We clean solar plants under contract in dry country, where water is scarce and hand brushing has become too slow. We need a self-propelled, radio-controlled machine that drives along the aisles and brushes the panels dry.

1. We expect to take 60 machines a year, at a middle price: sound working equipment, without luxury.
2. Our tables measure 3.5 m up the slope and are tilted at 20 to 35 degrees, with the lower edge 1 m above the ground. Aisles are 3 m wide, on sand and rough grass.
3. The machine comes back along the next aisle facing the other way, so it must be able to brush on either side.
4. It must brush 6 km of row in an eight-hour shift, turns included, and travel between blocks at 3 km/h or more.
5. The brush may press on the glass with about 200 N in all. Whatever carries it must bear 20 kg there beyond its own weight, and 800 N along the aisle from gusts and drag.
6. At its greatest reach, the moment that holds it down must be at least 1.5 times the moment that tips it. We don't want to set out supports.
7. It must work a full shift away from any supply, in air of 45 °C, with dust and dry grass about.
8. The operator stands up to 300 m away. Loss of signal must stop everything, and so must a stop button within reach from the front and from each side.
9. Ready to work, it may weigh 3,000 kg at most. It must be possible to lash it on a lorry and to lift it by crane.
10. The maker is a plate and welding shop with a small turning section. It can't pay for press tools, and two fitters assemble each machine.

---

**What 6 km a shift means**

At 1.75 km/h, 6 km takes 3.4 h, which leaves more than half the shift for turns. This holds only if one pass covers the table. A 1 m brush would need four passes: 24 km, or 13.7 h. So one roller lies up the slope. Its bristles cover 24 × 165 = 3,960 mm, which leaves 230 mm to spare at each end of the table.

**Choosing the carrier**

| Question | Chosen | Also weighed | Why it loses |
|---|---|---|---|
| Running gear | Rubber tracks, 1,240 gauge | Four tyres | 10 mm of tyre sink on the panel side drops the roller's middle by 10 × 3.5 / 1.24 = 28 mm |
| Reach | Two pinned links, 2,000 and 1,530 | Telescopic tube | Its pads slide in dust, and their play shows at the roller |
| Energy | 40 kW diesel with hydraulics | Battery | Full load of 23 kW for 8 h is 184 kWh, about 1,200 kg at 0.15 kWh/kg, which breaks the mass limit |
| Lines to the turret | Coiled band of hoses | Rotary union | The turret turns only 242°, so a union's seals buy nothing |

**Reaching both table angles**

The shoulder is 1,385 above the ground, set 470 back from the slew axis. At 20° the table's edge lies 1.35 m from the machine's middle; at 35° it lies 1.55 m away. The boom then stands at 33° and 44°, inside its range of 17.5° to 46.5°. The body is 1,545 wide over its sight gauges, so the worst case takes 0.77 + 1.55 = 2.32 m of aisle. Slewing from 0° to 180° over the nose serves the other side.

**Staying upright**

The masses are estimates: head 222 kg, arm 54, boom 105, everything below them 2,095. At the greatest reach, with the head steep and its lower end just off the ground, its middle is 3.4 m out, 2.78 m beyond the centreline of the track on that side. Head, arm and 20 kg of load tip with about 7.4 kNm. The rest holds with 2,095 × 9.81 × 0.62 = 12.7 kNm. The tanks hang over the tracks, where they add little to the machine's width.

**Needed and available at each axis**

| Axis | Needed | Available |
|---|---|---|
| Track | 21 kN on one track × 0.6 of grip × 0.149 m = 1.9 kNm | 3.0 kNm |
| Slew | 800 N × 3.4 m = 2.7 kNm | 2.9 kNm, self-locking worm |
| Shoulder | 11.6 kNm | 80 mm bore at 14 MPa × 0.87 m = 61, about 55 after friction |
| Elbow | (222 × 1.81 + 20 × 2.02 + 54 × 0.69) kg m × 9.81 = 4.7 kNm | 70 mm bore × 0.102 m = 5.5, about 4.9 after friction |
| Head tilt | 1.0 kNm | 2.2 kNm |
| Roller | 95 Nm allowed | 95 Nm |

At the elbow I count the head's weight at its own centre, some 0.2 m nearer than the roller's middle. Elbow and slew have little to spare, and the roller's 95 Nm is an allowance still to be tested. Load-holding valves lock the three cylinders.

The boom is a 150 × 100 × 8 box. Its weakest section is the upper hose window, which takes 80 mm out of the lower wall. There 6 kNm gives about 84 MPa, and the side load adds some 13: 97 of S355's 355 MPa. Twist, the peak at the window's corners and fatigue aren't in this sum, and must be worked out before release.

**A four-metre roller that runs true**

The core is a 140 × 3 tube. With brushes it sags about 1.2 mm, which puts its first bending frequency near 17.8 / √1.2 = 16 Hz, twice the 8.3 Hz of 500 rpm. A 100 mm tube would come down to about 10 Hz. Three keys at 120° keep the core equally stiff all round, and movable weights on the end collars balance it.

A 120 × 50 spine, two stringers and ten V-shaped braces form one girder under a cloth hood. The spine clears the bristles by 23 mm. Four ultrasonic sensors measure the distance to the glass.

**Power, heat and fuel**

At work the governor holds 1,500 rpm. Pumps at relief, fan and alternator take 145 of the engine's 152 Nm, or 23 kW. At 0.25 kg/kWh that is 6.8 L/h. The tank holds 100 L and warns at 18, so it lasts 12 h. The oil cooler sheds 6 kW at 0.3 kW/K, 20 K above the air that reaches it. The silencer arrests sparks and blows upward, away from the grass.

**Hoses, cables and stopping**

Eight hoses and two cables reach the turret as a flat band, 2.7 m long and coiled in two turns on a tray under the slew ring. Slewing bends them but doesn't twist them. All but the lift cylinder's pair run on inside the boom, and a free loop feeds the roller motor.

Two relays in series feed every output. Any of three buttons, the transmitter's stop or a lost signal opens them: valves centre, pumps unload, track brakes close and the engine stops.

**Making sixty a year**

No press tool pays at this number, so most shapes are flat cuts, straight folds and turned parts.

| Pieces | Material | Process |
|---|---|---|
| Hull, tanks, track beams | S235 | laser, folding, welding |
| Turret, boom, arm, hanger | S355 | laser, folding or sawn box; pin bores finished after welding |
| Lids, switch plates, lifting plates | DC01 | laser, folding where needed |
| Track rollers; axles | C45 | turned; axles hardened and ground |
| Idlers | ductile iron | sand cast, turned |
| Sprockets | 450 HB wear steel | laser, drilled, bored |
| Pivot pins; bushes | 42CrMo4; phosphor bronze | turned; pins hardened and ground |
| Head frame | S235, S355 | sawn, laser, folding, welding |
| Hood | coated cloth | cut and sewn |

Engine, pump, valves, cylinders, slew drive, travel motors, belts, bearings and brush segments are bought.

**Assembly and service**

1. Build the tracks, bolt on hull and tanks, and glue a lifting plate to each tank.
2. Lower in the power unit, built up on a bench, then cooling pack, valves and electrics.
3. Bolt down slew drive and turret; pin on boom and arm.
4. Hang the finished head, lay the hoses and close the lids.

Cocks and check valves let filters and hoses be opened with full tanks. The grille unbolts for cleaning the coolers, and the pivot pins are greased from their heads.

**Check against the brief**

| Need | Verdict |
|---|---|
| 1 Middle price | Not costed |
| 2 Sand and rough grass | To be tested |
| 2 Tables and aisle | Met: 3.96 m of bristles, 20° and 35° reached, 2.32 m of aisle |
| 3 Either side | Met: slew 0° to 180° |
| 4 Output and speed | Speed met: 3.5 km/h. Output open: 4.6 h are left for turns, but the buyer must give the rows' length |
| 5 200 N on the glass | To be tested: find the bristles' depth at 200 N and set the sensors to it |
| 5 20 kg and 800 N | Not shown: elbow 4.7 of 4.9 kNm, slew 2.7 of 2.9, on estimated masses and friction. With over 11 kg more head the elbow needs a larger bore: weigh it. Measure the slew's torque too: below 2.7 kNm it needs a larger motor |
| 6 Tipping | Met: 1.7 on estimated masses |
| 7 Full shift | Met: 12 h |
| 7 45 °C, dust, dry grass | To be tested; the oil runs 20 K above air that the engine has already warmed, and if hot air costs the engine over 7 Nm, it must be larger |
| 8 300 m | Not shown: the receiver is rated for just 300 m; to be tested on site, and replaced if it falls short |
| 8 Stops | Met: three buttons, transmitter and signal loss |
| 9 Mass | Met: about 2,500 kg dry, 2,670 with 100 L each of oil and diesel |
| 9 Lashing and lifting | Lifting met, but only with the boom over the nose: centre of weight at x = -280, eyes at -480 and 80. Lashing: four eyes, their load still to be worked out |
| 10 Maker's means | No press tools: met. Casting, hardening, grinding, machining of large weldments, the hood's sewing and the driver board must go out: to be quoted. Two fitters' hours: not costed |

**Still open**

- The head has no float, so pressure on the glass depends on sensors and valves. If they can't hold 200 N, it needs one.
- On the boom, the head's nearest natural frequencies are estimated at 6 and 9 Hz, either side of the roller's 8.3 Hz. The roller must slow to about 450 rpm, midway between, or the arm be stiffened; this needs an early test.
- The controller, not a hard stop, keeps the head off boom and hull. Stops or a second, independent check must be added.

**Parked for the lorry, it would tip in the slings**

In the transport rest, the centre of weight lies outside the four lifting eyes, so the machine must not be slung that way. A plate on each tank, beside the front eyes, shows the only position for lifting: boom over the nose, under a hook. The figure is cut right through the black 2 mm sheet, so the tank's orange shows in it and there is no print to fade. Turned over, the same plate serves the far side, and on both sides its nose points the way the machine's does.

design.py (build123d, millimetres) builds the pieces and their assembly, and ends with product, the parts list, where each made piece names the folder of its shop programs. Its other words: bodies: what moves as one, the first standing still; joins: how the copies of a body hold; joints: a tree, each at 0 in the pose drawn; stops: copies that meet at the end of a range; loops: pins that close a linkage; couples: gears, screws, belts and cables; rolls: how it runs on the floor; springs: their two ends; cables: drawn only; order: each copy with the way it comes from, and how far; show: about six seconds of the product at work; along: threaded on before the wire is fixed; yearly: how many are made in a year; spec: the ratings, loads, sizes and flows of such a product; drives: what moves each axis; tools: tool points with their payload; unit: two parts of one bought reducer or screw. Part 1 of 5:

FILE: design.py
"""Tracked, radio-controlled solar panel brushing machine: diesel engine, hydraulic drives, slewing two-link boom, hooded roller."""

import math

from build123d import *


# x runs along the tracks with the engine at +x; the boom reaches to +y.
PX, NX, PY, NY, PZ, NZ = (1, 0, 0), (-1, 0, 0), (0, 1, 0), (0, -1, 0), (0, 0, 1), (0, 0, -1)
SIDES = (-1, 1)
CLEAR = {3: 3.4, 4: 4.5, 5: 5.5, 6: 6.6, 8: 9, 10: 11, 12: 13.5, 16: 17.5}  # clearance holes
PITCH = {3: 0.5, 4: 0.7, 5: 0.8, 6: 1, 8: 1.25, 10: 1.5, 12: 1.75, 16: 2, 20: 2.5}
FITTING = 30  # a hose's nut and ferrule stand this far off their port
LEAD_IN = 1

# Rubber tracks, 250 x 72 x 56
GAUGE = 1240
AXLE_Z = 200
LINK, LINKS, TEETH = 72, 56, 13
WHEELBASE = (LINKS - TEETH) * LINK / 2
SPROCKET_X = -795
IDLER_X = SPROCKET_X + WHEELBASE
BELT_W, BELT_T, LUG_H = 250, 32, 24
WHEEL_R = AXLE_Z - LUG_H - BELT_T  # the belt's inside lies on this radius
WINDOW_L, WINDOW_W = 44, 30
HORN_Y, HORN_W, HORN_H = 30, 16, 20
SPROCKET_T, TOOTH_H = 20, 26
DRIVE_PILOT, DRIVE_PCD, DRIVE_FLANGE, DRIVE_BOLTS = 160, 192, 215, 8  # travel motor of the 2.5 t class
DRIVE_BODY_D, DRIVE_BODY_L, DRIVE_PORT_X = 150, 170, 27

# Track frame
BEAM_T, BEAM_BEND, BEAM_IN, BEAM_SLOPE = 8, 10, 160, 34
BEAM_OUT = BEAM_IN + 2 * BEAM_T
BEAM_X0, BEAM_X1, BEAM_NOSE, NOSE_R = -610, 760, 820, 30  # the nose lies inside the horns' path round the idler, even with the grease let out
BEAM_Z0, BEAM_Z1 = 84, 304
MOTOR_PLATE_T, MOTOR_PLATE_R = 25, 128
COVER_X0, COVER_Z0, COVER_Z1, COVER_LIP = 390, 135, 258, 32
SKID_X, SKID_L, SKID_T = -80, 300, 20
CROSS_XS, CROSS_W, CROSS_H, CROSS_T, CROSS_Z = (-300, 130), 160, 100, 8, 205
BEAM_CAP_XS = [BEAM_X0, *[x - CROSS_W / 2 for x in CROSS_XS]]  # the end, and a diaphragm at each cross beam
PAD_L, PAD_W, PAD_T, PAD_Y, PAD_BOLT = 150, 110, 25, 335, 35
EYE_XS, EYE_Z, EYE_L, EYE_W, EYE_T, EYE_HOLE = (-340, 620), 105, 90, 75, 12, 36  # for lashing only
ROLLER_XS = [-490 + 305 * k for k in range(4)]
ROLLER_D, ROLLER_WAIST, ROLLER_GAP = 110, 66, 84
ROLLER_Z = LUG_H + BELT_T + ROLLER_D / 2
BEARING_BORE, BEARING_OD, BEARING_W, SEAL_W = 25, 52, 15, 7  # bearing NJ205 and its lip seal
WHEEL_PLAY, WHEEL_BORE, SEAT_DEPTH, AXLE_D = 2, 46, 25, 31
SEAT_D, AXLE_JOURNAL = BEARING_OD - 0.02, BEARING_BORE + 0.015  # N7, and m5 ground
CLIP_D, CLIP_T, CLIP_SLOT, CLIP_B, CLIP_LUG, CLIP_HOLE, CLIP_GAP = 55, 2, 2.15, 4.7, 6.7, 2.5, 7.6  # circlip DIN 472 52 x 2 and its groove
AXLE_TAP, AXLE_DRILL, AXLE_GREASE = 22, 38, 33  # depths of the thread, the hole and its grease outlet
AXLE_PLAY = 0.2  # at each end, between the walls that it is bolted to
RELIEF_D, RELIEF_W = 24.4, 2  # for the grinding wheel
IDLER_RIM_W, IDLER_RIM_T, IDLER_WEB, IDLER_HUB, IDLER_GRIP = 36, 22, 14, 76, 26

# Track tensioner
YOKE_T, YOKE_H, YOKE_BACK, YOKE_X, YOKE_END = 12, 80, 20, 538, 800
YOKE_IN = BEAM_IN - 2 * YOKE_T - 2
RAIL_X0, RAIL_X1, RAIL_W, RAIL_T, RAIL_PLAY = 475, 805, 16, 12, 0.5
RECOIL, SLACKEN = 11, 45  # the idler goes back under a knock, too little for the belt to jump a tooth, and with the grease let out to change the belt
SPRING_D, SPRING_WIRE, SPRING_L, SPRING_FREE, SPRING_COILS = 105, 21, 230, 260, 7  # 14.3 kN as fitted, over a skid turn's 13; 19.6 kN at the stop
SEAT_X, SEAT_T, GUIDE_END = 211, 15, YOKE_X + 46
NIPPLE_X, SPRING_Z = 280, AXLE_Z + 15  # the spring lies 12 clear of the roller under it

# Hull
FRONT_X, REAR_X, HULL_W = -1300, 1250, 880
SIDE_T, FLOOR_T, FLOOR_BEND, REAR_T = 12, 10, 12, 6
HULL_IN = HULL_W - 2 * SIDE_T
FLOOR_Z = CROSS_Z + CROSS_H / 2 + PAD_T
FLOOR_TOP = FLOOR_Z + FLOOR_T
BAY_Z, BOW_Z, STERN_Z = 175, 400, 235
WALL_X, STERN_X = FRONT_X + 4, REAR_X - 10
KEEL = [(WALL_X, BOW_Z), (-1000, FLOOR_Z), (240, FLOOR_Z), (345, BAY_Z), (1030, BAY_Z), (STERN_X, STERN_Z)]
LID_Z, LID_T, LID_BEND, LID_PLAY, LID_SEAM_Z = 935, 2, 2, 3, 800
RIM_Z, WAIST_Z = LID_Z - LID_T, 850
FRONT_LID_END, ENGINE_LID_START = -532, 415
LID_BOLT_Y, FRONT_LID_BOLTS, ENGINE_LID_BOLTS = 413, (-1262, -600), (470, 1190)
LUG_L, LUG_W, LUG_T = 40, 28, 10
GRIP_XS, GRIP_Y, GRIP_L, GRIP_W, GRIP_DEPTH = (-900, 740), 200, 124, 74, 32  # at each lid's centre of weight
GRILLE_W, GRILLE_H, GRILLE_T = 760, 460, 3
SLOTS, SLOT_L, SLOT_H, SLOT_PITCH, SLOT_Z = 10, 700, 16, 42, 495
GRILLE_BOLTS = [(a * 368, SLOT_Z + b * 168) for a in SIDES for b in (-1, 0, 1)]
INLET_ZS = [z + k * SLOT_PITCH for z in (440, 592) for k in range(3)]  # cooling air comes in under and over the shelf
DECK_X0, DECK_X1, DECK_Z, DECK_T = -540, 180, 790, 25
DECK_SEAT_D, DECK_FACING = 550, 2  # the slew drive's seat, faced down to DECK_Z after welding
DECK_TOP = DECK_Z + DECK_FACING
DECK_DRAINS = [(a * 290, b * 230) for a in SIDES for b in SIDES]
# A crane lifts the machine by four eyes on the deck, on 3 m slings, with the boom slewed over the nose: its centre of weight is then at x = -280, between them.
SLING_XS, SLING_L, SLING_H, SLING_T, SLING_HOLE = (-480, 80), 100, 66, 20, 28  # for 3.25 t shackles
# Parked, it would tip in the slings: a plate on each tank, beside the front eyes, shows how to lift it.
SIGN_X, SIGN_Y, SIGN_L, SIGN_W, SIGN_T, SIGN_HOOK = -360, 205, 220, 150, 2, (55, 25)
SIGN_SLOTS = [(50, -60, 60, 12, 0), (50, -43, 80, 13, 0), (38, -2, 70, 6, -45), (-12, 27, 43, 6, -15), (-40, 17, 125, 18, -37), (55, 50, 30, 7, 90)]  # track, hull, boom, arm, roller and the hook's shank: middle, length, width, angle
TRAY_Z, TRAY_R, TRAY_T, TRAY_WING = 540, 305, 4, 180  # under the slew ring, for the spiral of hoses
FENCE_R, FENCE_T, FENCE_H, FENCE_START, FENCE_ARC = 298, 2, 130, -60, 285  # the hoses come in through its gap
SPIRAL_R, SPIRAL_PITCH = 270, 40
BULKHEAD_XS, BULKHEAD_T = (-495, 165), 10
SHELF_Z, SHELF_T, SHELF_END = 560, 8, -1000

# Side tanks: 100 litres of oil on the near side and of diesel on the far side, each in 145
TANK_L, TANK_W, TANK_Z0, TANK_Z1 = 2100, 310, 470, 855
TANK_RISE, TANK_RAMP = 55, 200
TANK_T, TANK_BEND, TANK_BACK_T = 4, 8, 6
TANK_IN = TANK_W - TANK_T - TANK_BACK_T
TANK_WALLS, BAFFLE_X, BAFFLE_H = (-640, 640), -100, 200
WEEP_D, WEEP_X = 12, 745  # the dry bays beyond the walls shed the water that comes in by the spanner holes
TANK_BOLTS = [(s * 905, z) for s in SIDES for z in (650, 770)]
SPANNER_HOLE = 42
SIGHT_X, SIGHT_Z, SIGHT_PITCH, SIGHT_T = -545, 720, 200, 16
SIGHT_BOLTS = [(0, s * SIGHT_PITCH / 2) for s in SIDES]
GAUGE_PAD_T = 10
COVER_AT, RETURN_AT = (290, 562), (-570, 540)  # each tank's clean-out cover with its outlet, and its return, under the level
CLEAN_OUT_D, FLANGE_D, FLANGE_T, GASKET_T, GASKET_SQUEEZE = 120, 180, 12, 2, 0.3
COVER_PCD, COVER_BOLTS = 152, 6
STUB_L, STUB_COLLAR, STUB_SPIGOT, STRAINER_SEAT = 30, 70, 60, 25
# Pipe fittings, ISO 228: thread, pitch, length screwed in, passage, hexagon, length of the valve, and the hose's bore
# At 150 L/min the oil leaves at 1.3 m/s and comes back at 3.1; at work, half as fast.
SUCTION_PIPE = dict(d=59.614, pitch=2.309, grip=18, passage=50, flats=69, valve=115, hose=60, ball=70, stem=12, high=84, lever=150)  # G2
RETURN_PIPE = dict(d=41.91, pitch=2.309, grip=16, passage=32, flats=48, valve=80, hose=38)  # G1 1/4
FUEL_PIPE = dict(d=13.157, pitch=1.337, grip=8, passage=7, flats=20, valve=44, hose=8, ball=14, stem=6.5, high=38, lever=80)  # G1/4
PICKUP_D, PICKUP_SEAT, PICKUP_REACH, PICKUP_BEND, PICKUP_GAP = 10, 8, 80, 30, 12  # it leaves 5 litres on the floor, with the water and dirt
LEVEL_R, LEVEL_ANGLE = 48, 240  # in the diesel's cover: the float drops at 18 litres
DRAIN_AT, DRAIN_THREAD, DRAIN_SPIGOT, DRAIN_COLLAR, DRAIN_H, DRAIN_RING_T = (-500, 30), 18, 28, 36, 12, 1.5  # DIN 908 M18 x 1.5
FILLER_X, FILLER_D, FILLER_H, FILLER_THREAD = -200, 56, 16, 36
REST_X, REST_Y, REST_H, REST_FOOT, REST_TOP, REST_GAP, REST_T = 880, 125, 305, 130, 92, 48, 6
REST_NOTCH_W, REST_NOTCH_H = 58, 45

# Power unit
ENGINE_X, CRANK_Z = 400, 400
MOUNT_D, MOUNT_H, MOUNT_BASE_T, MOUNT_BOLT, FOOT_T = 75, 50, 4, 60, 15
MOUNT_Z = BAY_Z + FLOOR_T
MOUNTS = [(x, s * 285) for x in (520, 930) for s in SIDES]
MOUNT_BOLTS = [(x + s * MOUNT_BOLT, y) for x, y in MOUNTS for s in SIDES]
BELL_D, BELL_PCD, BELL_BOLTS, PUMP_PLATE_T = 340, 314, 8, 12
DOWEL_SLOT_L, DOWEL_SLOT_W = 12, 10.05  # one of the engine's dowels places the pump plate; the other, in a slot, only keeps it from turning
PUMP_PILOT, PUMP_BOLT_SPAN = 101.6, 146  # SAE B two-bolt flange
PUMP_X = ENGINE_X - PUMP_PLATE_T
COUPLING_PCD, FLYWHEEL_X = 200, 32
FAN_Z, FAN_D, FAN_GAP = 525, 380, 15
RADIATOR_X, RADIATOR_T, RADIATOR_W, RADIATOR_Z0, RADIATOR_Z1 = 1120, 85, 700, 250, 905
# The oil core stands before the water core, so all of the fan's 0.5 m3/s at work passes both: 6 kW of losses put the oil 20 K over the air that reaches it.
COOLER_T, COOLER_Z1, CORE_H, PLENUM, FAN_RING = 40, 770, 420, 55, 17
BRACKET_T, BRACKET_Y, BRACKET_Z = 6, 305, 212
RADIATOR_BOLTS = [(s * 330, z) for s in SIDES for z in (360, 790)]
LOW_PORT_Z, HIGH_PORT_Z, WATER_PORT_Y, OIL_PORT_YS = 285, 872, 280, (-178, -268)
EXHAUST = (725, -150, 730)
SILENCER_X, SILENCER_Y, SILENCER_Z, SILENCER_D, SILENCER_L = 640, -305, 810, 160, 360
TAIL_X, TAIL_D, TAIL_Z = 950, 54, LID_Z + 10  # it blows upward, away from the grass
CLEANER_X, CLEANER_Y, CLEANER_D, STACK_D = 770, 305, 150, 60
CLEANER_BOLTS = [(CLEANER_X + s * 105, 700) for s in SIDES]
CLEANER_OUT_Z = 850
FILTER_X, FILTER_Y, FILTER_Z = 540, HULL_IN / 2 - 45, 620  # oil filter on the near side, fuel filter on the far side
FILTER_BOLTS = [(FILTER_X + s * 35, FILTER_Z + 55) for s in SIDES]

# Valve banks and electrics
SECTION, VALVE_H, VALVE_PORT_X, VALVE_FOOT_X, VALVE_FOOT_T = 42, 105, 25, 35, 10
VALVE_X, TRAVEL_VALVE_Y, BOOM_VALVE_Y = SPROCKET_X, 185, -125  # side by side under the front lid
BOOM_HOSES = dict(tilt=10, elbow=13, brush=20, lift=13, slew=13)
FEED_HOSES, LINK_HOSE, RETURN_HOSE = (26, 20, 20), 36, 42  # travel, roller and boom; from bank to bank; to cooler and filter
TRAVEL_SECTIONS, BOOM_SECTIONS = 2, len(BOOM_HOSES)
BATTERY_AT, BATTERY_L, BATTERY_W, BATTERY_H = (-1150, 240), 330, 172, 220  # BCI group 31
STRAP_T, STRAP_W, STRAP_BOLT, STRAP_IN, STRAP_L = 3, 40, 115, BATTERY_W + 8, 258
STRAP_PAD = 7  # sponge of 10, as squeezed
STRAP_H = BATTERY_H + STRAP_PAD
BOX_AT, BOX_L, BOX_W, BOX_H, BOX_WALL, BOX_LID = (-1170, -225), 300, 200, 70, 3, 20
BOX_FEET = [(a * 70, b * 163) for a in SIDES for b in SIDES]
BOX_POSTS = [(a * 90, b * 140) for a in SIDES for b in SIDES]
BOARD_L, BOARD_W, BOARD_T, BOARD_AT, BOARD_Z = 190, 120, 1.6, (-20, 35), 12
BOARD_HOLES = [(s * 55, y) for s in SIDES for y in range(-90, 91, 60)]
PLUG_YS = dict(range=-76, angle=-56, boom=-26, travel=6, engine=30, stop=52, power=74)  # the board's plugs along its edge
RADIO_PLUG = (0, -80)
PLUG_X, GLAND_Z, RECEIVER_AT, RECEIVER_SCREW = 42, 55, (-20, -100), 52
FUSES_AT, FUSES_SCREW = (-1150, 5), 62
FUSES_STUDS = [(-25, 0), (25, 0), (0, 18), (0, -18)]  # isolator, alternator, negative, battery
PANEL_Y, PANEL_Z, PANEL_L, PANEL_H, PANEL_T = -200, 770, 300, 130, 2
PANEL_BOLTS = [(a * 135, b * 50) for a in SIDES for b in SIDES]
STOP_AT, ISOLATOR_AT, AERIAL_AT = 0, 80, -80  # across the panel
SIDE_STOP_AT, STOP_PLATE_L, STOP_PLATE_H, STOP_PLATE_BOLTS = (-1150, 825), 90, 56, [(-34, 0), (34, 0)]  # a stop button on each side of the nose
KNOB_SEAT = 24

# Slew drive and turret
SLEW_X, SLEW_RANGE = -150, (-62, 180)
SLEW_H, SLEW_FOOT_D, SLEW_FOOT_T, SLEW_PILOT, SLEW_RATIO = 105, 540, 20, 330, 73
SLEW_BOLTS = [(250 * math.cos(math.radians(a)), 250 * math.sin(math.radians(a))) for a in range(-120, 121, 30)]
RING_PCD, RING_BOLTS, RING_PILOT, RING_BORE, RING_R = 380, 12, 166, 150, 212
WORM_X, WORM_Z, WORM_D, WORM_END = -240, 52, 55, 190
ENCODER_SCREW, ENCODER_SOCKET = 24, (8, -30, 22)
ORBIT_PILOT, ORBIT_BOLT_SPAN, ORBIT_FLANGE_T, ORBIT_SHAFT = 82.55, 106.4, 13, 50  # SAE A two-bolt flange
ORBIT_PORT_X, ORBIT_PORT_Y, ORBIT_PORT_Z = 18, 45, -112
DISC_Z, DISC_D, DISC_T, DISC_FACING = DECK_Z + SLEW_H, 440, 22, 3  # its underside is faced after welding
DECK_PILOT, DISC_PILOT = SLEW_PILOT + 0.2, RING_PILOT + 0.2
CHEEK_T, TURRET_GAP, WEB_T = 12, 170, 8
HEEL_Y, HEEL_Z, TOE_Y, TOE_Z, BASE_Z = -375, 895, 465, 947, 1040
OVAL_AT, OVAL_L, OVAL_W = (-320, 1195), 120, 38
WEB_Y, WEB_LEAN = -206, 112
WEB_Z0, WEB_Z1, WEB_BEND, WEB_DRAIN = 925, 1300, 20, 12  # web and heel plate close the post to a box, which takes the boom's side loads in torsion
TONGUE_W, TONGUE_Z, SLEW_STOP_L, SLEW_STOP_H, SLEW_STOP_T = 60, DECK_Z + 10, 60, 45, 20  # the slew ends where the heel's tongue meets a block
TOP_PLATE_Y0, TOP_PLATE_Y1, HEEL_PLATE_Z = 30, 270, WEB_Z1 + 10

# Boom and arm; places on a link are (along, above) from its pivot
SHOULDER = (-470, 1385)
BOOM_L, BOOM_ANGLE, BOOM_W, BOOM_H, BOOM_T = 2000, 44.5, 150, 100, 8
BOOM_TAIL, BOOM_END, CAP_T = -70, BOOM_L - 75, 4
CAP_DRAIN = 12  # a slot this high along the tube's floor lets water and grit out
HOSE_WINDOWS, HOSE_WINDOW_L, HOSE_WINDOW_W, HOSE_WINDOW_R = (370, 1600), 150, 80, 35  # short and round, and clear of the knee cheeks' welds
ARM_L, ARM_ANGLE, ARM_W, ARM_T, ARM_OVER = 1530, 14, 100, 6, 45
BIG_PIN, SMALL_PIN, TILT_PIN = 40, 30, 20
BUSH_WALL, BUSH_L, BUSH_FLANGE, BOSS_WALL, BOSS_PLAY, SIDE_PLAY = 4, 40, 3, 7, 0.4, 1
KEEPER_L, KEEPER_W, KEEPER_T, KEEPER_PITCH, KEEPER_BITE = 68, 24, 6, 42, 4
PIN_HEAD, PIN_TAIL, PIN_PLAY, PIN_SLOT, PIN_SLOT_R = 18, 3, 0.06, KEEPER_T + 0.5, 0.5
GREASE_WAY, GREASE_CROSS, GREASE_TAP, GREASE_END = 9, 4, 10, 8
LIFT_BASE, LIFT_ROD = (385, 995), (1140, -172)
ELBOW_BASE, ELBOW_ROD = (1905, -105), (540, -140)
TRUNNION, TRUNNION_D, TRUNNION_W, TRUNNION_BOSS, TRUNNION_L = (1230, 0), 16, 66, 34, 29
TRUNNION_THREAD, TRUNNION_TAP = 18, 20  # ISO 7379
# Middle, length and width of the round-ended slots in the arm's top and bottom: the tilt barrel swings in both, and its trunnion block comes in from below
TILT_SLOTS = {1: (TRUNNION[0], 180, 50), -1: (TRUNNION[0] - 20, 140, TRUNNION_W + 4)}
LIFT = dict(bore=80, rod=45, tube=92, front=595, stroke=470, base_w=TURRET_GAP - 2 * SIDE_PLAY, rod_w=BOOM_W - 2 * SIDE_PLAY, valve=75, side=1)
ELBOW = dict(bore=70, rod=35, tube=80, front=428, stroke=180, base_w=BOOM_W - 2 * SIDE_PLAY, rod_w=ARM_W - 2 * SIDE_PLAY, valve=140, side=-1)
ROD_NECK, GLAND_L, PISTON_L = 40, 40, 35  # the neck: from a closed cylinder's gland to its rod pin
TILT_TOP, TILT_NOSE, TILT_CLOSED, TILT_STROKE, GUARD_D, GUARD_L = 314, 125, 165, 265, 44, 112
TILT_BORE, TILT_ROD_D, TILT_GLAND = 32, 18, -12
TURRET_GAUGE, BOOM_GAUGE, ARM_GAUGE, HEAD_GAUGE, GAUGE_SCREW = (-40, 975), (1800, 0), (540, -20), (0, 200), 27  # inclinometers

# Head; its origin is the middle of the roller
HEAD_ANGLE = 37
HANG, TILT_ROD = (60, 590), (-360, 490)
BRUSH_D, BRUSH_L, SEGMENTS, SEGMENT_L = 700, 4000, 24, 165
BUNCHES, BUNCH_ROOT, BUNCH_GAP, BUNCH_SKEW = 9, 70, 16, 15
STACK_L = SEGMENTS * SEGMENT_L
SPONGE_T = (BRUSH_L - STACK_L) / 2  # rings of 30, as squeezed; they take up the hubs' tolerance and their 12 mm of growth in the sun
CORE_D, CORE_T, CORE_DISC_T, CORE_DISC_IN = 140, 3, 8, (4, 180)  # cold-drawn tube, EN 10305-2
PLUG_WELD = 12  # holes over the inner discs
HUB_D, HUB_PLAY, KEY_W, KEY_H, KEY_PLAY, COLLAR_T, COLLAR_PCD = 170, 1.5, 16, 6, 0.5, 6, 96
# Two weights of 22 kg mm on each collar cancel up to 40 kg mm at that end, in any direction, to within 4: grade G6.3 at 500 rpm.
COLLAR_D, WEIGHT_PCD, WEIGHT_PLACES, WEIGHT_W, WEIGHT_T, WEIGHT_ARC = 240, 208, 24, 28, 12, 44
KEYS = 3  # evenly spaced, so that the core is equally stiff all round and its sag doesn't shake it as it turns
KEY_WELD, KEY_WELDS = 9, [240 * k for k in range(-8, 9)]  # the keys are plug welded, and have no bead at their flanks
STUB_D, JOURNAL_D, STUB_IN = 40, 35, 195
END_FLOAT = 10  # either way: the upper bearing is locked where it comes to lie on its journal
HOOD_R, HOOD_L, HOOD_RIM, HOOD_SKIRT, CLOTH_T = 427, 4170, 31, 26, 1
SPINE_W, SPINE_H, SPINE_T, SPINE_Y = 120, 50, 4, 398  # spine and braces stay over 20 clear of the bristles
FRAME_L = HOOD_L - 6
RIB_T, RIB_W, RIB_XS = 6, 20, [s * x for s in SIDES for x in (415, 1245, FRAME_L / 2 - 12)]
STRINGER, STRINGER_T, STRIP_W, STRIP_T = 20, 2, 20, 2
# Braces make spine and stringers one girder, whose lowest modes (10 and 12 Hz) lie above the roller's 8.3 Hz.
BRACE_XS, BRACE_L, BRACE_FOOT, BRACE_T = (-1638, -830, 0, 830, 1638), 770, 32, 5
SPINE_HOLE, SPINE_HOLE_X, CONDUIT = 22, 2054, 10  # the sensors' cables leave the spine outside the end plates
STRINGER_HOLE, STRIP_HOLE = 3.7, 5.2
HOOD_SCREWS = [335 * k for k in range(-6, 7)]
END_X, END_T = BRUSH_L / 2 + 28, 12
END_FACE = END_X + END_T
END_RIB_Z, END_RIB_T, END_RIB_H = 48, 6, 40
END_DOWEL, HAT_DOWEL = 6, 108  # they put the motor in line with the bearing's pilot
END_SEAT, END_SLIP = 5.98, 6.02  # the dowels' reamed holes, in the end plate and in what goes onto it
UNIT_D, UNIT_PCD, UNIT_PILOT, UNIT_SPIGOT, UNIT_FLANGE, UNIT_BOSS = 135, 110, 90, 8, 9, 26  # piloted flange bearing unit UCFC207
UNIT_BALLS, UNIT_BACK, UNIT_H = 11, -6.5, 36.4  # its balls and the ends of its inner ring, from the flange's seat
GRUB_Z = UNIT_H - 6
COUPLING_X, COUPLING_L, COUPLING_HUB = END_FACE + 47, 90, 35
MOTOR_X = COUPLING_X + COUPLING_L - COUPLING_HUB + ORBIT_SHAFT
HAT_T, HAT_H, HAT_IN, HAT_BOLT = 5, 110, 150, (35, 108)
HAT_FLOOR_L, HAT_FLOOR_T = 100, 6
# Parked, the head lies at this angle with its keel in the rest: slew -59.3, shoulder -11.1, elbow 13, tilt -6.9.
PARK_ANGLE, KEEL_AT, KEEL_L, KEEL_T = 32, (-2140, -145), 110, 10
HANGER_L, HANGER_W, HANGER_T, HANGER_GAP = 1000, 160, 10, 120
SPINE_PAD_L, SPINE_PAD_W, SPINE_PAD_T, SPINE_PAD_XS = 180, 72, 12, (HANG[0] - 260, HANG[0] + 260)
SPINE_PAD_BOLTS = [(a * 65, b * 20) for a in SIDES for b in SIDES]
HANGER_Y = SPINE_Y + SPINE_H / 2 + SPINE_PAD_T
SONAR_X, SONAR_Z, SONAR_DROP, SONAR_TAB_T, SONAR_TAB_W = 1600, 422, 40, 3, 36  # at both edges of the hood, well inside the bristles' ends


def at(point, way=PZ, across=None):
    """A place whose z axis points along way."""
    return Location(Plane(origin=tuple(point), x_dir=across, z_dir=way))


def link(y, z, angle):
    """A frame in the boom's plane: X along the link, Y above it, Z along the pins."""
    return at((SLEW_X, y, z), PX, (0, math.cos(math.radians(angle)), math.sin(math.radians(angle))))


def spot(frame, *point):
    """Where a point of a frame lies in the machine."""
    return (frame * Pos(*point)).position


def heading(frame, way):
    return spot(frame, *way) - frame.position


def towards(a, b):
    """The frame of a cylinder that is pinned at a and points to b."""
    return link(a.Y, a.Z, math.degrees(math.atan2(b.Z - a.Z, b.Y - a.Y)))


def polar(r, angle):
    return r * math.cos(math.radians(angle)), r * math.sin(math.radians(angle))


def bolt_circle(d, count, start=0.0):
    return [polar(d / 2, start + 360 * k / count) for k in range(count)]


TURRET = link(0, 0, 0)
BOOM = link(*SHOULDER, BOOM_ANGLE)
ARM = link(*tuple(spot(BOOM, BOOM_L, 0))[1:], ARM_ANGLE)
HEAD = link(*tuple(spot(ARM, ARM_L, 0))[1:], HEAD_ANGLE) * Pos(-HANG[0], -HANG[1])
LIFT_PINS = spot(TURRET, *LIFT_BASE), spot(BOOM, *LIFT_ROD)
ELBOW_PINS = spot(BOOM, *ELBOW_BASE), spot(ARM, *ELBOW_ROD)
TILT_PINS = spot(ARM, *TRUNNION), spot(HEAD, *TILT_ROD)
LIFT_AT, ELBOW_AT, TILT_AT = (towards(*pins) for pins in (LIFT_PINS, ELBOW_PINS, TILT_PINS))
LIFT_NOW, ELBOW_NOW, TILT_NOW = ((b - a).length for a, b in (LIFT_PINS, ELBOW_PINS, TILT_PINS))

# Pins: frame, place, diameter, gap between the cheeks, and the direction in which the keeper lies
PINS = dict(shoulder=(TURRET, SHOULDER, BIG_PIN, TURRET_GAP, -55), elbow=(BOOM, (BOOM_L, 0), BIG_PIN, BOOM_W, 180),
            lift_base=(TURRET, LIFT_BASE, SMALL_PIN, TURRET_GAP, 180), lift_rod=(BOOM, LIFT_ROD, SMALL_PIN, BOOM_W, 90),
            elbow_base=(BOOM, ELBOW_BASE, SMALL_PIN, BOOM_W, 100), elbow_rod=(ARM, ELBOW_ROD, SMALL_PIN, ARM_W, 90),
            head=(HEAD, HANG, SMALL_PIN, HANGER_GAP, -90), tilt=(HEAD, TILT_ROD, TILT_PIN, HANGER_GAP, -90))


def keeper_place(name):
    _, place, d, _, angle = PINS[name]
    return Pos(*place) * Rot(0, 0, angle) * Pos(d / 2 - KEEPER_BITE + KEEPER_W / 2 + 0.2, 0)


def valve_feet(sections):
    return [(a * VALVE_FOOT_X, b * (sections * SECTION / 2 + 60)) for a in SIDES for b in SIDES]


VALVE_BOLTS = [(VALVE_X + x, middle + y) for middle, sections in ((TRAVEL_VALVE_Y, TRAVEL_SECTIONS), (BOOM_VALVE_Y, BOOM_SECTIONS)) for x, y in valve_feet(sections)]
LID_BOLTS = [(x, s * LID_BOLT_Y) for x in FRONT_LID_BOLTS + ENGINE_LID_BOLTS for s in SIDES]
COVER_HOLES = bolt_circle(COVER_PCD, COVER_BOLTS, 30)
HAT_DOWELS = bolt_circle(2 * HAT_DOWEL, 2)
DRIVE_HOLES, BELL_HOLES, RING_HOLES = bolt_circle(DRIVE_PCD, DRIVE_BOLTS, 22.5), bolt_circle(BELL_PCD, BELL_BOLTS, 22.5), bolt_circle(RING_PCD, RING_BOLTS, 15)
BELL_DOWELS = bolt_circle(BELL_PCD, 2, 90)
HULL_BOLTS = [(x, s * PAD_Y + b * PAD_BOLT) for x in CROSS_XS for s in SIDES for b in SIDES]
UNIT_BOLTS = bolt_circle(UNIT_PCD, 4, 45)
HAT_BOLTS = [(a * HAT_BOLT[1], b * HAT_BOLT[0]) for a in SIDES for b in SIDES]
BOX_PILLARS = [(BOARD_AT[0] + a, BOARD_AT[1] + b) for a, b in BOARD_HOLES] + [(RECEIVER_AT[0] + s * RECEIVER_SCREW, RECEIVER_AT[1]) for s in SIDES]
TRAVEL_HOSE_Y = (GAUGE - BEAM_OUT) / 2 - DRIVE_BODY_L + 22
STRAP_BOLTS = [(BATTERY_AT[0] + s * STRAP_BOLT, BATTERY_AT[1]) for s in SIDES]
BOX_BOLTS = [(BOX_AT[0] + x, BOX_AT[1] + y) for x, y in BOX_FEET]
FUSES_BOLTS = [(FUSES_AT[0] + s * FUSES_SCREW, FUSES_AT[1]) for s in SIDES]


# Features that many pieces share; each works on the builder that is open.
def outline(*corners, mode=Mode.ADD):
    """A polygon in the sketch; a corner (x, y, r) is rounded."""
    face = Face(Wire.make_polygon([c[:2] for c in corners]))
    for x, y, r in (c for c in corners if len(c) == 3):
        face = face.fillet_2d(r, [face.vertices().sort_by_distance((x, y, 0))[0]])
    add(face if face.normal_at().Z > 0 else -face, mode=mode)


def folded(t, r, *path):
    """The section of a sheet, t thick to the left of the path, with inside radius r."""
    points = [Vector(*p) for p in path]
    lefts = [Vector(a.Y - b.Y, b.X - a.X).normalized() for a, b in zip(points, points[1:])]
    near, far = [], []
    for p, a, b in zip(points, lefts[:1] + lefts, lefts + lefts[-1:]):
        q, turn = p + (a + b) * (t / (1 + a.dot(b))), a.cross(b).Z
        radii = ((), ()) if abs(turn) < 1e-9 else ((r + t,), (r,)) if turn > 0 else ((r,), (r + t,))
        near.append((p.X, p.Y, *radii[0]))
        far.append((q.X, q.Y, *radii[1]))
    outline(*near, *far[::-1])


def holes(d, *places):
    with Locations(*places):
        Circle(d / 2, mode=Mode.SUBTRACT)


def window(length, width, r, *places):
    with Locations(*places):
        RectangleRounded(length, width, r, mode=Mode.SUBTRACT)


def gauge_holes(place):
    holes(5, *[(place[0] + s * GAUGE_SCREW, place[1]) for s in SIDES])


def pin_holes(*names):
    """A cheek's bore for each pin, and the tapped holes for its keeper."""
    for name in names:
        holes(PINS[name][2], PINS[name][1])
        holes(8, *[keeper_place(name) * Pos(0, s * KEEPER_PITCH / 2) for s in SIDES])


def lead_ins(cheek):
    """Chamfers both mouths of a cheek's pin bores."""
    chamfer(cheek.edges().filter_by(GeomType.CIRCLE).filter_by(lambda rim: rim.is_closed and 2 * rim.radius > TILT_PIN - 1), LEAD_IN)


def box_section(w, h, t):
    RectangleRounded(w, h, 2 * t)
    RectangleRounded(w - 2 * t, h - 2 * t, t, mode=Mode.SUBTRACT)


def block(xs, ys, zs, r=0, mode=Mode.ADD):
    """A block between pairs of coordinates, with its edges rounded by r."""
    solid = Solid.make_box(*(max(v) - min(v) for v in (xs, ys, zs)), Plane((min(xs), min(ys), min(zs))))
    add(solid.fillet(r, solid.edges()) if r else solid, mode=mode)


def bar(d, start, way, length, mode=Mode.ADD):
    add(Solid.make_cylinder(d / 2, length, Plane(origin=start, z_dir=way)), mode=mode)


def bore(d, start, way, length):
    bar(d, start, way, length, Mode.SUBTRACT)


def drilled(d, start, way, depth):
    """A blind hole that ends in the drill's point."""
    bore(d, start, way, depth)
    add(Solid.make_cone(d / 2, 0, d / 2 / math.tan(math.radians(70)), Plane(origin=Vector(start) + Vector(way) * depth, z_dir=way)), mode=Mode.SUBTRACT)


def hexagon(af, start, way, length, mode=Mode.ADD):
    add(Solid.extrude(Plane(origin=start, z_dir=way) * Face(Wire.make_polygon(bolt_circle(af / math.cos(math.pi / 6), 6))), Vector(way) * length), mode=mode)


def port(d, start, way):
    """The nut and ferrule of a hose of that diameter."""
    hexagon(d + 4, Vector(start) - Vector(way) * 4, way, 16)
    bar(d + 2, start, way, FITTING)


def turned(*profile):
    """Revolves corners (r, z) about Z."""
    with BuildSketch(Plane.XZ) as section:
        outline(*profile)
    revolve(section.sketch, axis=Axis.Z)


def mirrored(*half):
    """A profile and its mirror image below z = 0."""
    return [*half, *[(r, -z, *rest) for r, z, *rest in half[::-1]]]


# Track frame
def make_track_beam():
    half, knee = BEAM_OUT / 2, BEAM_Z1 - BEAM_SLOPE
    with BuildPart() as beam:
        with BuildSketch(Plane.YZ.offset(BEAM_X0)):
            folded(BEAM_T, BEAM_BEND, (half, BEAM_Z0), (half, knee), (half - BEAM_SLOPE, BEAM_Z1), (BEAM_SLOPE - half, BEAM_Z1), (-half, knee), (-half, BEAM_Z0))
        extrude(amount=BEAM_NOSE - BEAM_X0)
        with BuildSketch(Plane.XZ):
            outline((BEAM_X1, BEAM_Z1 + 1), (BEAM_X1, COVER_Z1), (BEAM_NOSE, COVER_Z1, NOSE_R), (BEAM_NOSE, COVER_Z0, NOSE_R), (BEAM_X1, COVER_Z0), (BEAM_X1 - 50, BEAM_Z0),
                    (BEAM_NOSE + 1, BEAM_Z0), (BEAM_NOSE + 1, BEAM_Z1 + 1))
            with Locations((BEAM_NOSE, AXLE_Z)):
                SlotCenterToCenter(2 * (BEAM_NOSE - IDLER_X + SLACKEN + 10), 32)  # the idler's bolts run here
            with Locations(*[(x, ROLLER_Z) for x in ROLLER_XS]):
                Circle(CLEAR[12] / 2)
            with Locations((NIPPLE_X - SLACKEN / 3, SPRING_Z)):
                SlotCenterToCenter(SLACKEN, 36)  # for the grease gun
        extrude(amount=BEAM_OUT, both=True, mode=Mode.SUBTRACT)
        with BuildSketch(Plane.XY.offset(BEAM_Z1)):
            with Locations((BEAM_X1, 0)):
                SlotCenterToCenter(2 * (BEAM_X1 - IDLER_X + SLACKEN + 105), IDLER_RIM_W + 12)
        extrude(amount=-BEAM_T, mode=Mode.SUBTRACT)
    return beam.part


def beam_inside(bottom):
    half, top = BEAM_IN / 2, BEAM_Z1 - BEAM_T
    slope = BEAM_SLOPE - BEAM_T * (1 - math.tan(math.pi / 8))
    outline((half, bottom), (half, top - slope, BEAM_BEND), (half - slope, top, BEAM_BEND), (slope - half, top, BEAM_BEND), (-half, top - slope, BEAM_BEND), (-half, bottom))


def make_beam_cap():
    with BuildPart() as cap:
        with BuildSketch():
            beam_inside(BEAM_Z0 + 30)
        extrude(amount=BEAM_T)
    return cap.part


def make_spring_seat():
    with BuildPart() as seat:
        with BuildSketch():
            beam_inside(BEAM_Z0 + 30)
            holes(CLEAR[12], (0, SPRING_Z))
        extrude(amount=-SEAT_T)
    return seat.part


def make_guide_rail():
    with BuildPart() as rail:
        with BuildSketch():
            Rectangle(RAIL_X1 - RAIL_X0, RAIL_W)
        extrude(amount=RAIL_T / 2, both=True)
    return rail.part


def make_idler_cover():
    """It doubles the near beam's outer wall, and its lip is folded over the beam's shoulder."""
    wall, knee, top = -BEAM_OUT / 2, BEAM_Z1 - BEAM_SLOPE, BEAM_Z1 + BEAM_T
    with BuildPart() as cover:
        with BuildSketch(Plane.YZ.offset(COVER_X0)):
            folded(BEAM_T, BEAM_BEND + BEAM_T, (wall, COVER_Z0), (wall, knee), (wall + COVER_LIP, knee + COVER_LIP))
        extrude(amount=BEAM_NOSE - COVER_X0)
        with BuildSketch(Plane.XZ):
            outline((COVER_X0, COVER_Z0, 8), (BEAM_NOSE, COVER_Z0, NOSE_R), (BEAM_NOSE, COVER_Z1, NOSE_R), (BEAM_X1, COVER_Z1), (BEAM_X1, top), (COVER_X0, top))
            holes(28, (IDLER_X, AXLE_Z))
        extrude(amount=BEAM_OUT, mode=Mode.INTERSECT)
    return cover.part


def make_far_idler_cover():
    with BuildPart() as cover:
        add(make_idler_cover())
        mirror(about=Plane.XZ, mode=Mode.REPLACE)
    return cover.part


def make_motor_plate():
    end = BEAM_CAP_XS[1] - SPROCKET_X
    with BuildPart() as plate:
        with BuildSketch():
            Circle(MOTOR_PLATE_R)
            outline((30, -120), (200, -60), (end, -60, 15), (end, 55, 15), (200, 55), (30, 120))
            holes(DRIVE_PILOT, (0, 0))
            holes(CLEAR[12], *DRIVE_HOLES)
        extrude(amount=MOTOR_PLATE_T / 2, both=True)
    return plate.part


def make_track_skid():
    high = AXLE_Z + WHEEL_R - BEAM_Z1 - 1
    with BuildPart() as skid:
        with BuildSketch():
            outline((-SKID_L / 2, 0), (SKID_L / 2, 0), (SKID_L / 2, 12), (SKID_L / 4, high, 120), (-SKID_L / 4, high, 120), (-SKID_L / 2, 12))
        extrude(amount=SKID_T / 2, both=True)
    return skid.part


def make_cross_beam():
    with BuildPart() as beam:
        with BuildSketch():
            box_section(CROSS_W, CROSS_H, CROSS_T)
        extrude(amount=(GAUGE - BEAM_OUT) / 2, both=True)
    return beam.part


def make_hull_pad():
    with BuildPart() as pad:
        with BuildSketch():
            RectangleRounded(PAD_W, PAD_L, 10)
            holes(16, (0, -PAD_BOLT), (0, PAD_BOLT))
        extrude(amount=PAD_T)
    return pad.part


def make_lashing_eye():
    with BuildPart() as eye:
        with BuildSketch():
            outline((-EYE_L / 2, 0), (EYE_L / 2, 0), (EYE_HOLE, EYE_W, 30), (-EYE_HOLE, EYE_W, 30))
            holes(EYE_HOLE, (0, EYE_W / 2))
        extrude(amount=EYE_T / 2, both=True)
    return eye.part


# Wheels
def make_sprocket():
    tooth = [(WHEEL_R - 4, -19), (WHEEL_R + TOOTH_H, -6, 5), (WHEEL_R + TOOTH_H, 6, 5), (WHEEL_R - 4, 19)]
    with BuildPart() as sprocket:
        with BuildSketch():
            Circle(WHEEL_R)
            with PolarLocations(0, TEETH, 90):
                outline(*tooth)
            holes(DRIVE_PILOT, (0, 0))
            holes(CLEAR[12], *DRIVE_HOLES)
        extrude(amount=SPROCKET_T / 2, both=True)
    return sprocket.part


def wheel_bore(half):
    """Through bore, and the seat of bearing, circlip and seal with its lead-in."""
    r, floor = SEAT_D / 2, half - SEAT_DEPTH
    clip = floor + BEARING_W
    return [(WHEEL_BORE / 2, floor), (r, floor), (r, clip), (CLIP_D / 2, clip), (CLIP_D / 2, clip + CLIP_SLOT), (r, clip + CLIP_SLOT), (r, half - 1), (r + 0.5, half)]


def make_track_roller():
    half, r = BEAM_IN / 2 - WHEEL_PLAY, ROLLER_D / 2
    with BuildPart() as roller:
        turned(*mirrored(*wheel_bore(half), (r - 2, half), (r, half - 2), (r, ROLLER_GAP / 2), (ROLLER_WAIST / 2, ROLLER_GAP / 2)))
    return roller.part


def idler_outside(stock=0):
    """Hub, web and rim above the parting, with 2 degrees of draft; stock: for the faces that are turned."""
    half, hub, rim, draft = YOKE_IN / 2 - WHEEL_PLAY, IDLER_HUB / 2, WHEEL_R - IDLER_RIM_T, math.tan(math.radians(2))
    root, web = half - IDLER_GRIP, IDLER_WEB / 2
    end = [(hub + stock - draft * (IDLER_GRIP + stock), half + stock), (hub + stock, root)] if stock else [(hub - 1, half), (hub, half - 1), (hub, root), (hub + 3, root)]
    return [*end, (hub + 3 + draft * (root - web), web, 10), (rim - draft * (IDLER_RIM_W / 2 - web), web, 5), (rim, IDLER_RIM_W / 2, 3)]


def make_idler():
    with BuildPart() as idler:
        turned(*mirrored(*wheel_bore(YOKE_IN / 2 - WHEEL_PLAY), *idler_outside(), (WHEEL_R - 2, IDLER_RIM_W / 2), (WHEEL_R, IDLER_RIM_W / 2 - 2)))
    return idler.part


def wheel_axle(gap):
    """Grease comes through either bolt, and out between the bearings."""
    half, journal = gap / 2 - AXLE_PLAY, AXLE_JOURNAL / 2
    shoulder = gap / 2 - WHEEL_PLAY - SEAT_DEPTH
    with BuildPart() as axle:
        turned(*mirrored((0, half), (journal - 1, half), (journal, half - 1.5), (journal, shoulder + RELIEF_W),
                         (RELIEF_D / 2, shoulder + RELIEF_W), (RELIEF_D / 2, shoulder), (AXLE_D / 2, shoulder)))
        for s in SIDES:
            bore(12, (0, 0, s * half), (0, 0, -s), AXLE_TAP)
            drilled(10.2, (0, 0, s * half), (0, 0, -s), AXLE_DRILL)
            bore(GREASE_CROSS, (0, 0, s * (half - AXLE_GREASE)), PX, AXLE_D)
    return axle.part


def make_roller_axle():
    return wheel_axle(BEAM_IN)


def make_idler_axle():
    return wheel_axle(YOKE_IN)


def make_yoke_leg():
    with BuildPart() as leg:
        with BuildSketch():
            outline((YOKE_X - 8, -YOKE_H / 2, 6), (YOKE_END, -YOKE_H / 2, 15), (YOKE_END, YOKE_H / 2, 15), (YOKE_X - 8, YOKE_H / 2, 6))
            holes(CLEAR[12], (IDLER_X, 0))
        extrude(amount=YOKE_T / 2, both=True)
    return leg.part


def make_yoke_back():
    with BuildPart() as back:
        with BuildSketch():
            Rectangle(YOKE_IN, YOKE_H - 2)
            with Locations((0, SPRING_Z - AXLE_Z)):
                Circle(SPRING_D / 2)
                holes(21, (0, 0))
        extrude(amount=YOKE_BACK)
    return back.part


def make_recoil_spring():
    with BuildPart() as spring:
        bar(SPRING_D, (0, 0, 0), PZ, SPRING_L)
        bore(SPRING_D - 2 * SPRING_WIRE, (0, 0, 0), PZ, SPRING_L)
    return spring.part


def link_places(shift=0.0):
    """A place for each link on the belt's inside, round the sprocket at the origin: X along the belt, Y outward."""
    bend, places = TEETH * LINK / 2, []
    for k in range(LINKS):
        laps, s = divmod((k + shift) * LINK, WHEELBASE + bend)
        half = Pos(WHEELBASE, 0) * Rot(0, 0, 180) if laps % 2 else Pos()
        places.append(half * Pos(min(s, WHEELBASE), 0) * Rot(0, 0, -180 * max(s - WHEELBASE, 0) / bend) * Pos(0, WHEEL_R))
    return places


def make_rubber_track():
    top = BELT_T + LUG_H
    with BuildPart() as track:
        with BuildSketch():
            with Locations((WHEELBASE / 2, 0)):
                SlotCenterToCenter(WHEELBASE, 2 * (WHEEL_R + BELT_T))
                SlotCenterToCenter(WHEELBASE, 2 * WHEEL_R, mode=Mode.SUBTRACT)
        extrude(amount=BELT_W / 2, both=True)
        for s in SIDES:
            with BuildSketch(Plane.XY.offset(s * (WINDOW_W / 2 + 3))):
                with Locations(*link_places(0.5 + 0.15 * s)):
                    outline((-24, BELT_T - 4), (24, BELT_T - 4), (14, top + 2), (-14, top + 2))  # tread lugs, staggered
                with Locations((WHEELBASE / 2, 0)):
                    SlotCenterToCenter(WHEELBASE, 2 * AXLE_Z, mode=Mode.INTERSECT)
            extrude(amount=s * (BELT_W / 2 - WINDOW_W / 2 - 3))
            with BuildSketch(Plane.XY.offset(s * HORN_Y)):
                with Locations(*link_places(0.5)):
                    outline((-14, 3), (-7, -HORN_H), (7, -HORN_H), (14, 3))  # guide horns
            extrude(amount=HORN_W / 2, both=True)
        with BuildSketch():
            with Locations(*link_places()):
                outline((-WINDOW_L / 2, -5), (WINDOW_L / 2, -5), (WINDOW_L / 2, BELT_T + 2), (-WINDOW_L / 2, BELT_T + 2))
        extrude(amount=WINDOW_W / 2, both=True, mode=Mode.SUBTRACT)
    return track.part


def make_travel_motor():
    """The fixed half; its flange seats on z = 0 and the hub is at +z."""
    flange, end = DRIVE_FLANGE / 2, -DRIVE_BODY_L + 45
    with BuildPart() as motor:
        turned((0, end), (DRIVE_BODY_D / 2 - 8, end), (DRIVE_BODY_D / 2, end + 8), (DRIVE_BODY_D / 2, -14), (DRIVE_PILOT / 2 - 0.03, -13), (DRIVE_PILOT / 2 - 0.03, 0),
               (flange, 0), (flange, 24), (86, 28), (86, 54), (55, 54), (55, 84), (60, 84), (60, 100), (55, 100), (55, 120), (0, 120))
        block((-42, 42), (-45, 20), (end, -DRIVE_BODY_L), 4)  # counterbalance and brake valve
        for s in SIDES:
            port(20, (s * DRIVE_PORT_X, 20, -DRIVE_BODY_L + 22), PY)
        port(10, (0, 20, -DRIVE_BODY_L + 22), PY)  # case drain
        for x, y in DRIVE_HOLES:
            bore(12, (x, y, 0), PZ, 20)
    return motor.part

def make_travel_hub():
    flange, seat = DRIVE_FLANGE / 2, BEAM_OUT / 2 - SPROCKET_T / 2
    with BuildPart() as hub:
        turned((0, 120.1), (55.05, 120.1), (55.05, 100.05), (60.05, 100.05), (60.05, 83.95), (55.05, 83.95), (55.05, 55), (flange, 55), (flange, seat), (DRIVE_PILOT / 2 - 0.03, seat),
               (DRIVE_PILOT / 2 - 0.03, seat + SPROCKET_T), (78, seat + SPROCKET_T + 2), (78, 185, 8), (66, 185), (66, 182), (0, 182))
        for x, y in DRIVE_HOLES:
            bore(12, (x, y, seat), NZ, 20)
        for s in SIDES:
            hexagon(17, (0, s * 42, 181), PZ, 6)  # oil plugs
    return hub.part


def make_grease_cylinder():
    """Along Z, in the machine's x; the spring's guide ends in the recoil stop and a threaded tail."""
    mouth, seat, stop, guide = SEAT_X + SLACKEN, YOKE_X - SPRING_L, YOKE_X - RECOIL, SPRING_D / 2 - SPRING_WIRE - 2
    with BuildPart() as barrel:
        turned((20, mouth), (30, mouth), (30, seat - 12), (SPRING_D / 2, seat - 12), (SPRING_D / 2, seat), (guide, seat), (guide, stop), (10, stop), (10, GUIDE_END), (0, GUIDE_END),
               (0, seat + 80), (20, seat + 80))
        hexagon(14, (28, 0, NIPPLE_X), PX, 14)
        bar(6.5, (42, 0, NIPPLE_X), PX, 9)
    return barrel.part


def make_grease_ram():
    with BuildPart() as ram:
        bar(39.96, (0, 0, SEAT_X), PZ, 130)
        bore(12, (0, 0, SEAT_X), PZ, 22)
    return ram.part


# Hull
def make_hull_floor():
    with BuildPart() as floor:
        with BuildSketch(Plane.XZ):
            folded(FLOOR_T, FLOOR_BEND, (WALL_X, RIM_Z), *KEEL)
        extrude(amount=HULL_IN / 2, both=True)
        with BuildSketch(Plane.XY.offset(FLOOR_TOP)):
            with Locations(*HULL_BOLTS):
                Circle(CLEAR[16] / 2)
            with Locations(*[(SPROCKET_X, s * TRAVEL_HOSE_Y) for s in SIDES]):
                RectangleRounded(100, 60, 20)
            with Locations(*VALVE_BOLTS):
                Circle(10 / 2)
        extrude(amount=-FLOOR_T, mode=Mode.SUBTRACT)
        with BuildSketch(Plane.XY.offset(MOUNT_Z)):
            with Locations(*MOUNT_BOLTS):
                Circle(10 / 2)
            with Locations((720, 0)):
                Circle(35)  # reaches the sump's plug
        extrude(amount=-FLOOR_T, mode=Mode.SUBTRACT)
        with BuildSketch(Plane.YZ.offset(WALL_X)):
            with Locations(*[(0, z) for z in INLET_ZS]):
                SlotOverall(SLOT_L, SLOT_H)
            with Locations((PANEL_Y, PANEL_Z)):
                RectangleRounded(PANEL_L - 60, PANEL_H - 40, 15)
                with Locations(*PANEL_BOLTS):
                    Circle(6 / 2)
        extrude(amount=FLOOR_T, mode=Mode.SUBTRACT)
    return floor.part


def make_hull_side():
    slope, step = ENGINE_LID_START + 2 * LID_T, FRONT_LID_END - 12
    with BuildPart() as side:
        with BuildSketch():
            outline(*KEEL, (STERN_X, RIM_Z), (slope, RIM_Z, 6), (slope - RIM_Z + WAIST_Z, WAIST_Z, 6), (step, WAIST_Z, 6), (step, RIM_Z, 6), (WALL_X, RIM_Z))
            holes(12, *TANK_BOLTS)
            holes(8, *CLEANER_BOLTS, *FILTER_BOLTS)
            holes(FLANGE_D + 16, COVER_AT)
            holes(STUB_COLLAR + 24, RETURN_AT)
            holes(48, SIDE_STOP_AT)
            holes(6, *[Vector(SIDE_STOP_AT) + bolt for bolt in STOP_PLATE_BOLTS])
        extrude(amount=SIDE_T / 2, both=True)
    return side.part


def make_bulkhead():
    top = DECK_TOP - DECK_T
    with BuildPart() as wall:
        with BuildSketch():
            outline((-HULL_IN / 2, FLOOR_TOP), (HULL_IN / 2, FLOOR_TOP), (HULL_IN / 2, top), (-HULL_IN / 2, top))
            window(HULL_IN - 130, top - FLOOR_TOP - 70, 40, (0, (top + FLOOR_TOP) / 2 - 5))
        extrude(amount=BULKHEAD_T / 2, both=True)
    return wall.part


def make_deck():
    with BuildPart() as deck:
        with BuildSketch(Plane.XY.offset(DECK_FACING)):
            outline((DECK_X0 - SLEW_X, -HULL_IN / 2), (DECK_X1 - SLEW_X, -HULL_IN / 2), (DECK_X1 - SLEW_X, HULL_IN / 2), (DECK_X0 - SLEW_X, HULL_IN / 2))
            holes(DECK_PILOT, (0, 0))
            holes(16, *SLEW_BOLTS)
            window(44, 2 * PAD_BOLT + 44, 20, *[(x - SLEW_X, s * PAD_Y) for x in CROSS_XS for s in SIDES])  # drains, over the hull's bolts
            window(76, 110, 20, (WORM_X, WORM_END - ORBIT_PORT_Z + 25))  # the slew motor's hoses
            window(48, 26, 12, (WORM_X, -WORM_END - ENCODER_SOCKET[2]))  # the encoder's cables
            holes(6.6, *DECK_DRAINS)
        extrude(amount=-DECK_T)
        bore(DECK_SEAT_D, (0, 0, 0), PZ, DECK_FACING)
    return deck.part


def make_lifting_eye():
    """It stands in the corner of deck and hull side, which is at the origin."""
    with BuildPart() as eye:
        with BuildSketch():
            outline((0, 8), (8, 0), (SLING_L, 0), (SLING_L - 20, SLING_H, 30), (0, SLING_H, 8))
            holes(SLING_HOLE, (SLING_L / 2, SLING_H / 2))
        extrude(amount=SLING_T / 2, both=True)
    return eye.part


def make_hose_tray():
    """The band of hoses is tied to the slots, where its spiral begins, and slides on the rest."""
    with BuildPart() as tray:
        with BuildSketch():
            Circle(TRAY_R)
            Rectangle(TRAY_WING, HULL_IN)
            holes(RING_BORE, (0, 0))  # water and grit fall through
            window(14, 6, 2, *[(x, s * 16 - SPIRAL_R) for x in (-70, -20) for s in SIDES])
        extrude(amount=-TRAY_T)
    return tray.part


def make_hose_fence():
    """It keeps the spiral on the tray as it unwinds."""
    with BuildPart() as fence:
        with BuildSketch(Plane.XZ):
            with Locations((FENCE_R, 0)):
                Rectangle(FENCE_T, FENCE_H, align=Align.MIN)
        revolve(axis=Axis.Z, revolution_arc=FENCE_ARC)
    return fence.part


def make_rear_wall():
    with BuildPart() as wall:
        with BuildSketch():
            outline((-HULL_W / 2, STERN_Z), (HULL_W / 2, STERN_Z), (HULL_W / 2, RIM_Z), (-HULL_W / 2, RIM_Z))
            window(SLOT_L + 10, SLOTS * SLOT_PITCH, 10, (0, SLOT_Z))
            holes(6, *GRILLE_BOLTS)
        extrude(amount=REAR_T)
    return wall.part


def make_grille():
    """It comes off for blowing out the cores."""
    with BuildPart() as grille:
        with BuildSketch():
            with Locations((0, SLOT_Z)):
                RectangleRounded(GRILLE_W, GRILLE_H, 10)
                with GridLocations(0, SLOT_PITCH, 1, SLOTS):
                    SlotOverall(SLOT_L, SLOT_H, mode=Mode.SUBTRACT)
            holes(CLEAR[6], *GRILLE_BOLTS)
        extrude(amount=GRILLE_T)
    return grille.part


def make_shelf():
    with BuildPart() as shelf:
        with BuildSketch():
            outline((WALL_X + FLOOR_T, -HULL_IN / 2), (SHELF_END, -HULL_IN / 2), (SHELF_END, HULL_IN / 2), (WALL_X + FLOOR_T, HULL_IN / 2))
            holes(8, *STRAP_BOLTS)
            holes(6, *BOX_BOLTS, *FUSES_BOLTS)
        extrude(amount=-SHELF_T)
    return shelf.part


# Brackets, sill and a foam strip under the lid close the hull round the cores.
def make_radiator_bracket():
    with BuildPart() as bracket:
        with BuildSketch():
            outline((BRACKET_Y, BRACKET_Z), (HULL_IN / 2, BRACKET_Z), (HULL_IN / 2, RIM_Z - 1), (BRACKET_Y, RIM_Z - 1, 6))
            holes(CLEAR[10], *RADIATOR_BOLTS[2:])
        extrude(amount=BRACKET_T / 2, both=True)
    return bracket.part


def make_radiator_sill():
    with BuildPart() as sill:
        with BuildSketch():
            Rectangle(2 * BRACKET_Y, RADIATOR_Z0 + 6 - BRACKET_Z, align=(Align.CENTER, Align.MIN))
        extrude(amount=BRACKET_T / 2, both=True)
    return sill.part


def make_lid_lug():
    """Flush with the rim; its bolt is at the origin, and the hull's side at +y."""
    wall = HULL_IN / 2 - LID_BOLT_Y
    with BuildPart() as lug:
        with BuildSketch():
            outline((-LUG_L / 2, wall), (-LUG_L / 2, wall - LUG_W, 12), (LUG_L / 2, wall - LUG_W, 12), (LUG_L / 2, wall))
            holes(8, (0, 0))
        extrude(amount=-LUG_T)
    return lug.part


LID_HALF, LID_CORNER, LID_SKIRT, LID_DEEP = HULL_W / 2 + LID_PLAY + LID_T, LID_BEND + LID_T, LID_Z - TANK_Z1 - 3, LID_Z - LID_SEAM_Z


def lid(x0, x1, nose, bolts, grip_x):
    """A folded tray, open below, with its top at z = 0; nose: the corners that its front flange runs through."""
    with BuildSketch(Plane.XZ) as along:
        folded(LID_T, LID_BEND, (x1, -LID_DEEP), (x1, 0), (x0, 0), *nose)
    extrude(along.sketch, amount=LID_HALF - LID_CORNER, both=True)
    with BuildSketch(Plane.YZ.offset(x0 + LID_CORNER)) as across:
        folded(LID_T, LID_BEND, (LID_HALF, -LID_SKIRT), (LID_HALF, 0), (-LID_HALF, 0), (-LID_HALF, -LID_SKIRT))
    extrude(across.sketch, amount=x1 - x0 - 2 * LID_CORNER)
    block((x1 - LID_T, x1), (-LID_HALF, LID_HALF), (-LID_DEEP, -LID_CORNER - 1))
    with BuildSketch() as openings:
        with Locations(*[(x, s * LID_BOLT_Y) for x in bolts for s in SIDES]):
            Circle(11 / 2)
        with Locations(*[(grip_x, s * GRIP_Y) for s in SIDES]):
            RectangleRounded(GRIP_L + 1, GRIP_W + 1, 8)
    extrude(openings.sketch, amount=-LID_T, mode=Mode.SUBTRACT)


def lid_sides(*corners):
    """Carries both skirts on into the tray's corners."""
    for s in SIDES:
        with BuildSketch(Plane.XZ.offset(s * LID_HALF)) as side:
            outline(*corners)
        extrude(side.sketch, amount=-s * LID_T)


def lid_notches(*corners):
    """The flange that faces the turret steps in between the hull's sides."""
    for s in SIDES:
        with BuildSketch(Plane.XZ.offset(s * (HULL_IN / 2 - LID_PLAY))) as notch:
            outline(*corners)
        extrude(notch.sketch, amount=s * HULL_W, mode=Mode.SUBTRACT)


def make_front_lid():
    x0, x1, high = FRONT_X + LID_T + 0.5, FRONT_LID_END - LID_T - 0.5, -LID_CORNER - 1
    with BuildPart() as cover:
        lid(FRONT_X, FRONT_LID_END, [(FRONT_X, -LID_SKIRT)], FRONT_LID_BOLTS, GRIP_XS[0])
        block((FRONT_X, FRONT_X + LID_T), (-LID_HALF, LID_HALF), (-LID_SKIRT, high))
        lid_sides((x0, high), (x1, high), (x1, -LID_SKIRT), (x0, -LID_SKIRT))
        lid_notches((x1, -LID_SKIRT), (x1, -LID_Z), (FRONT_LID_END, -LID_Z), (FRONT_LID_END, -LID_SKIRT))
    return cover.part
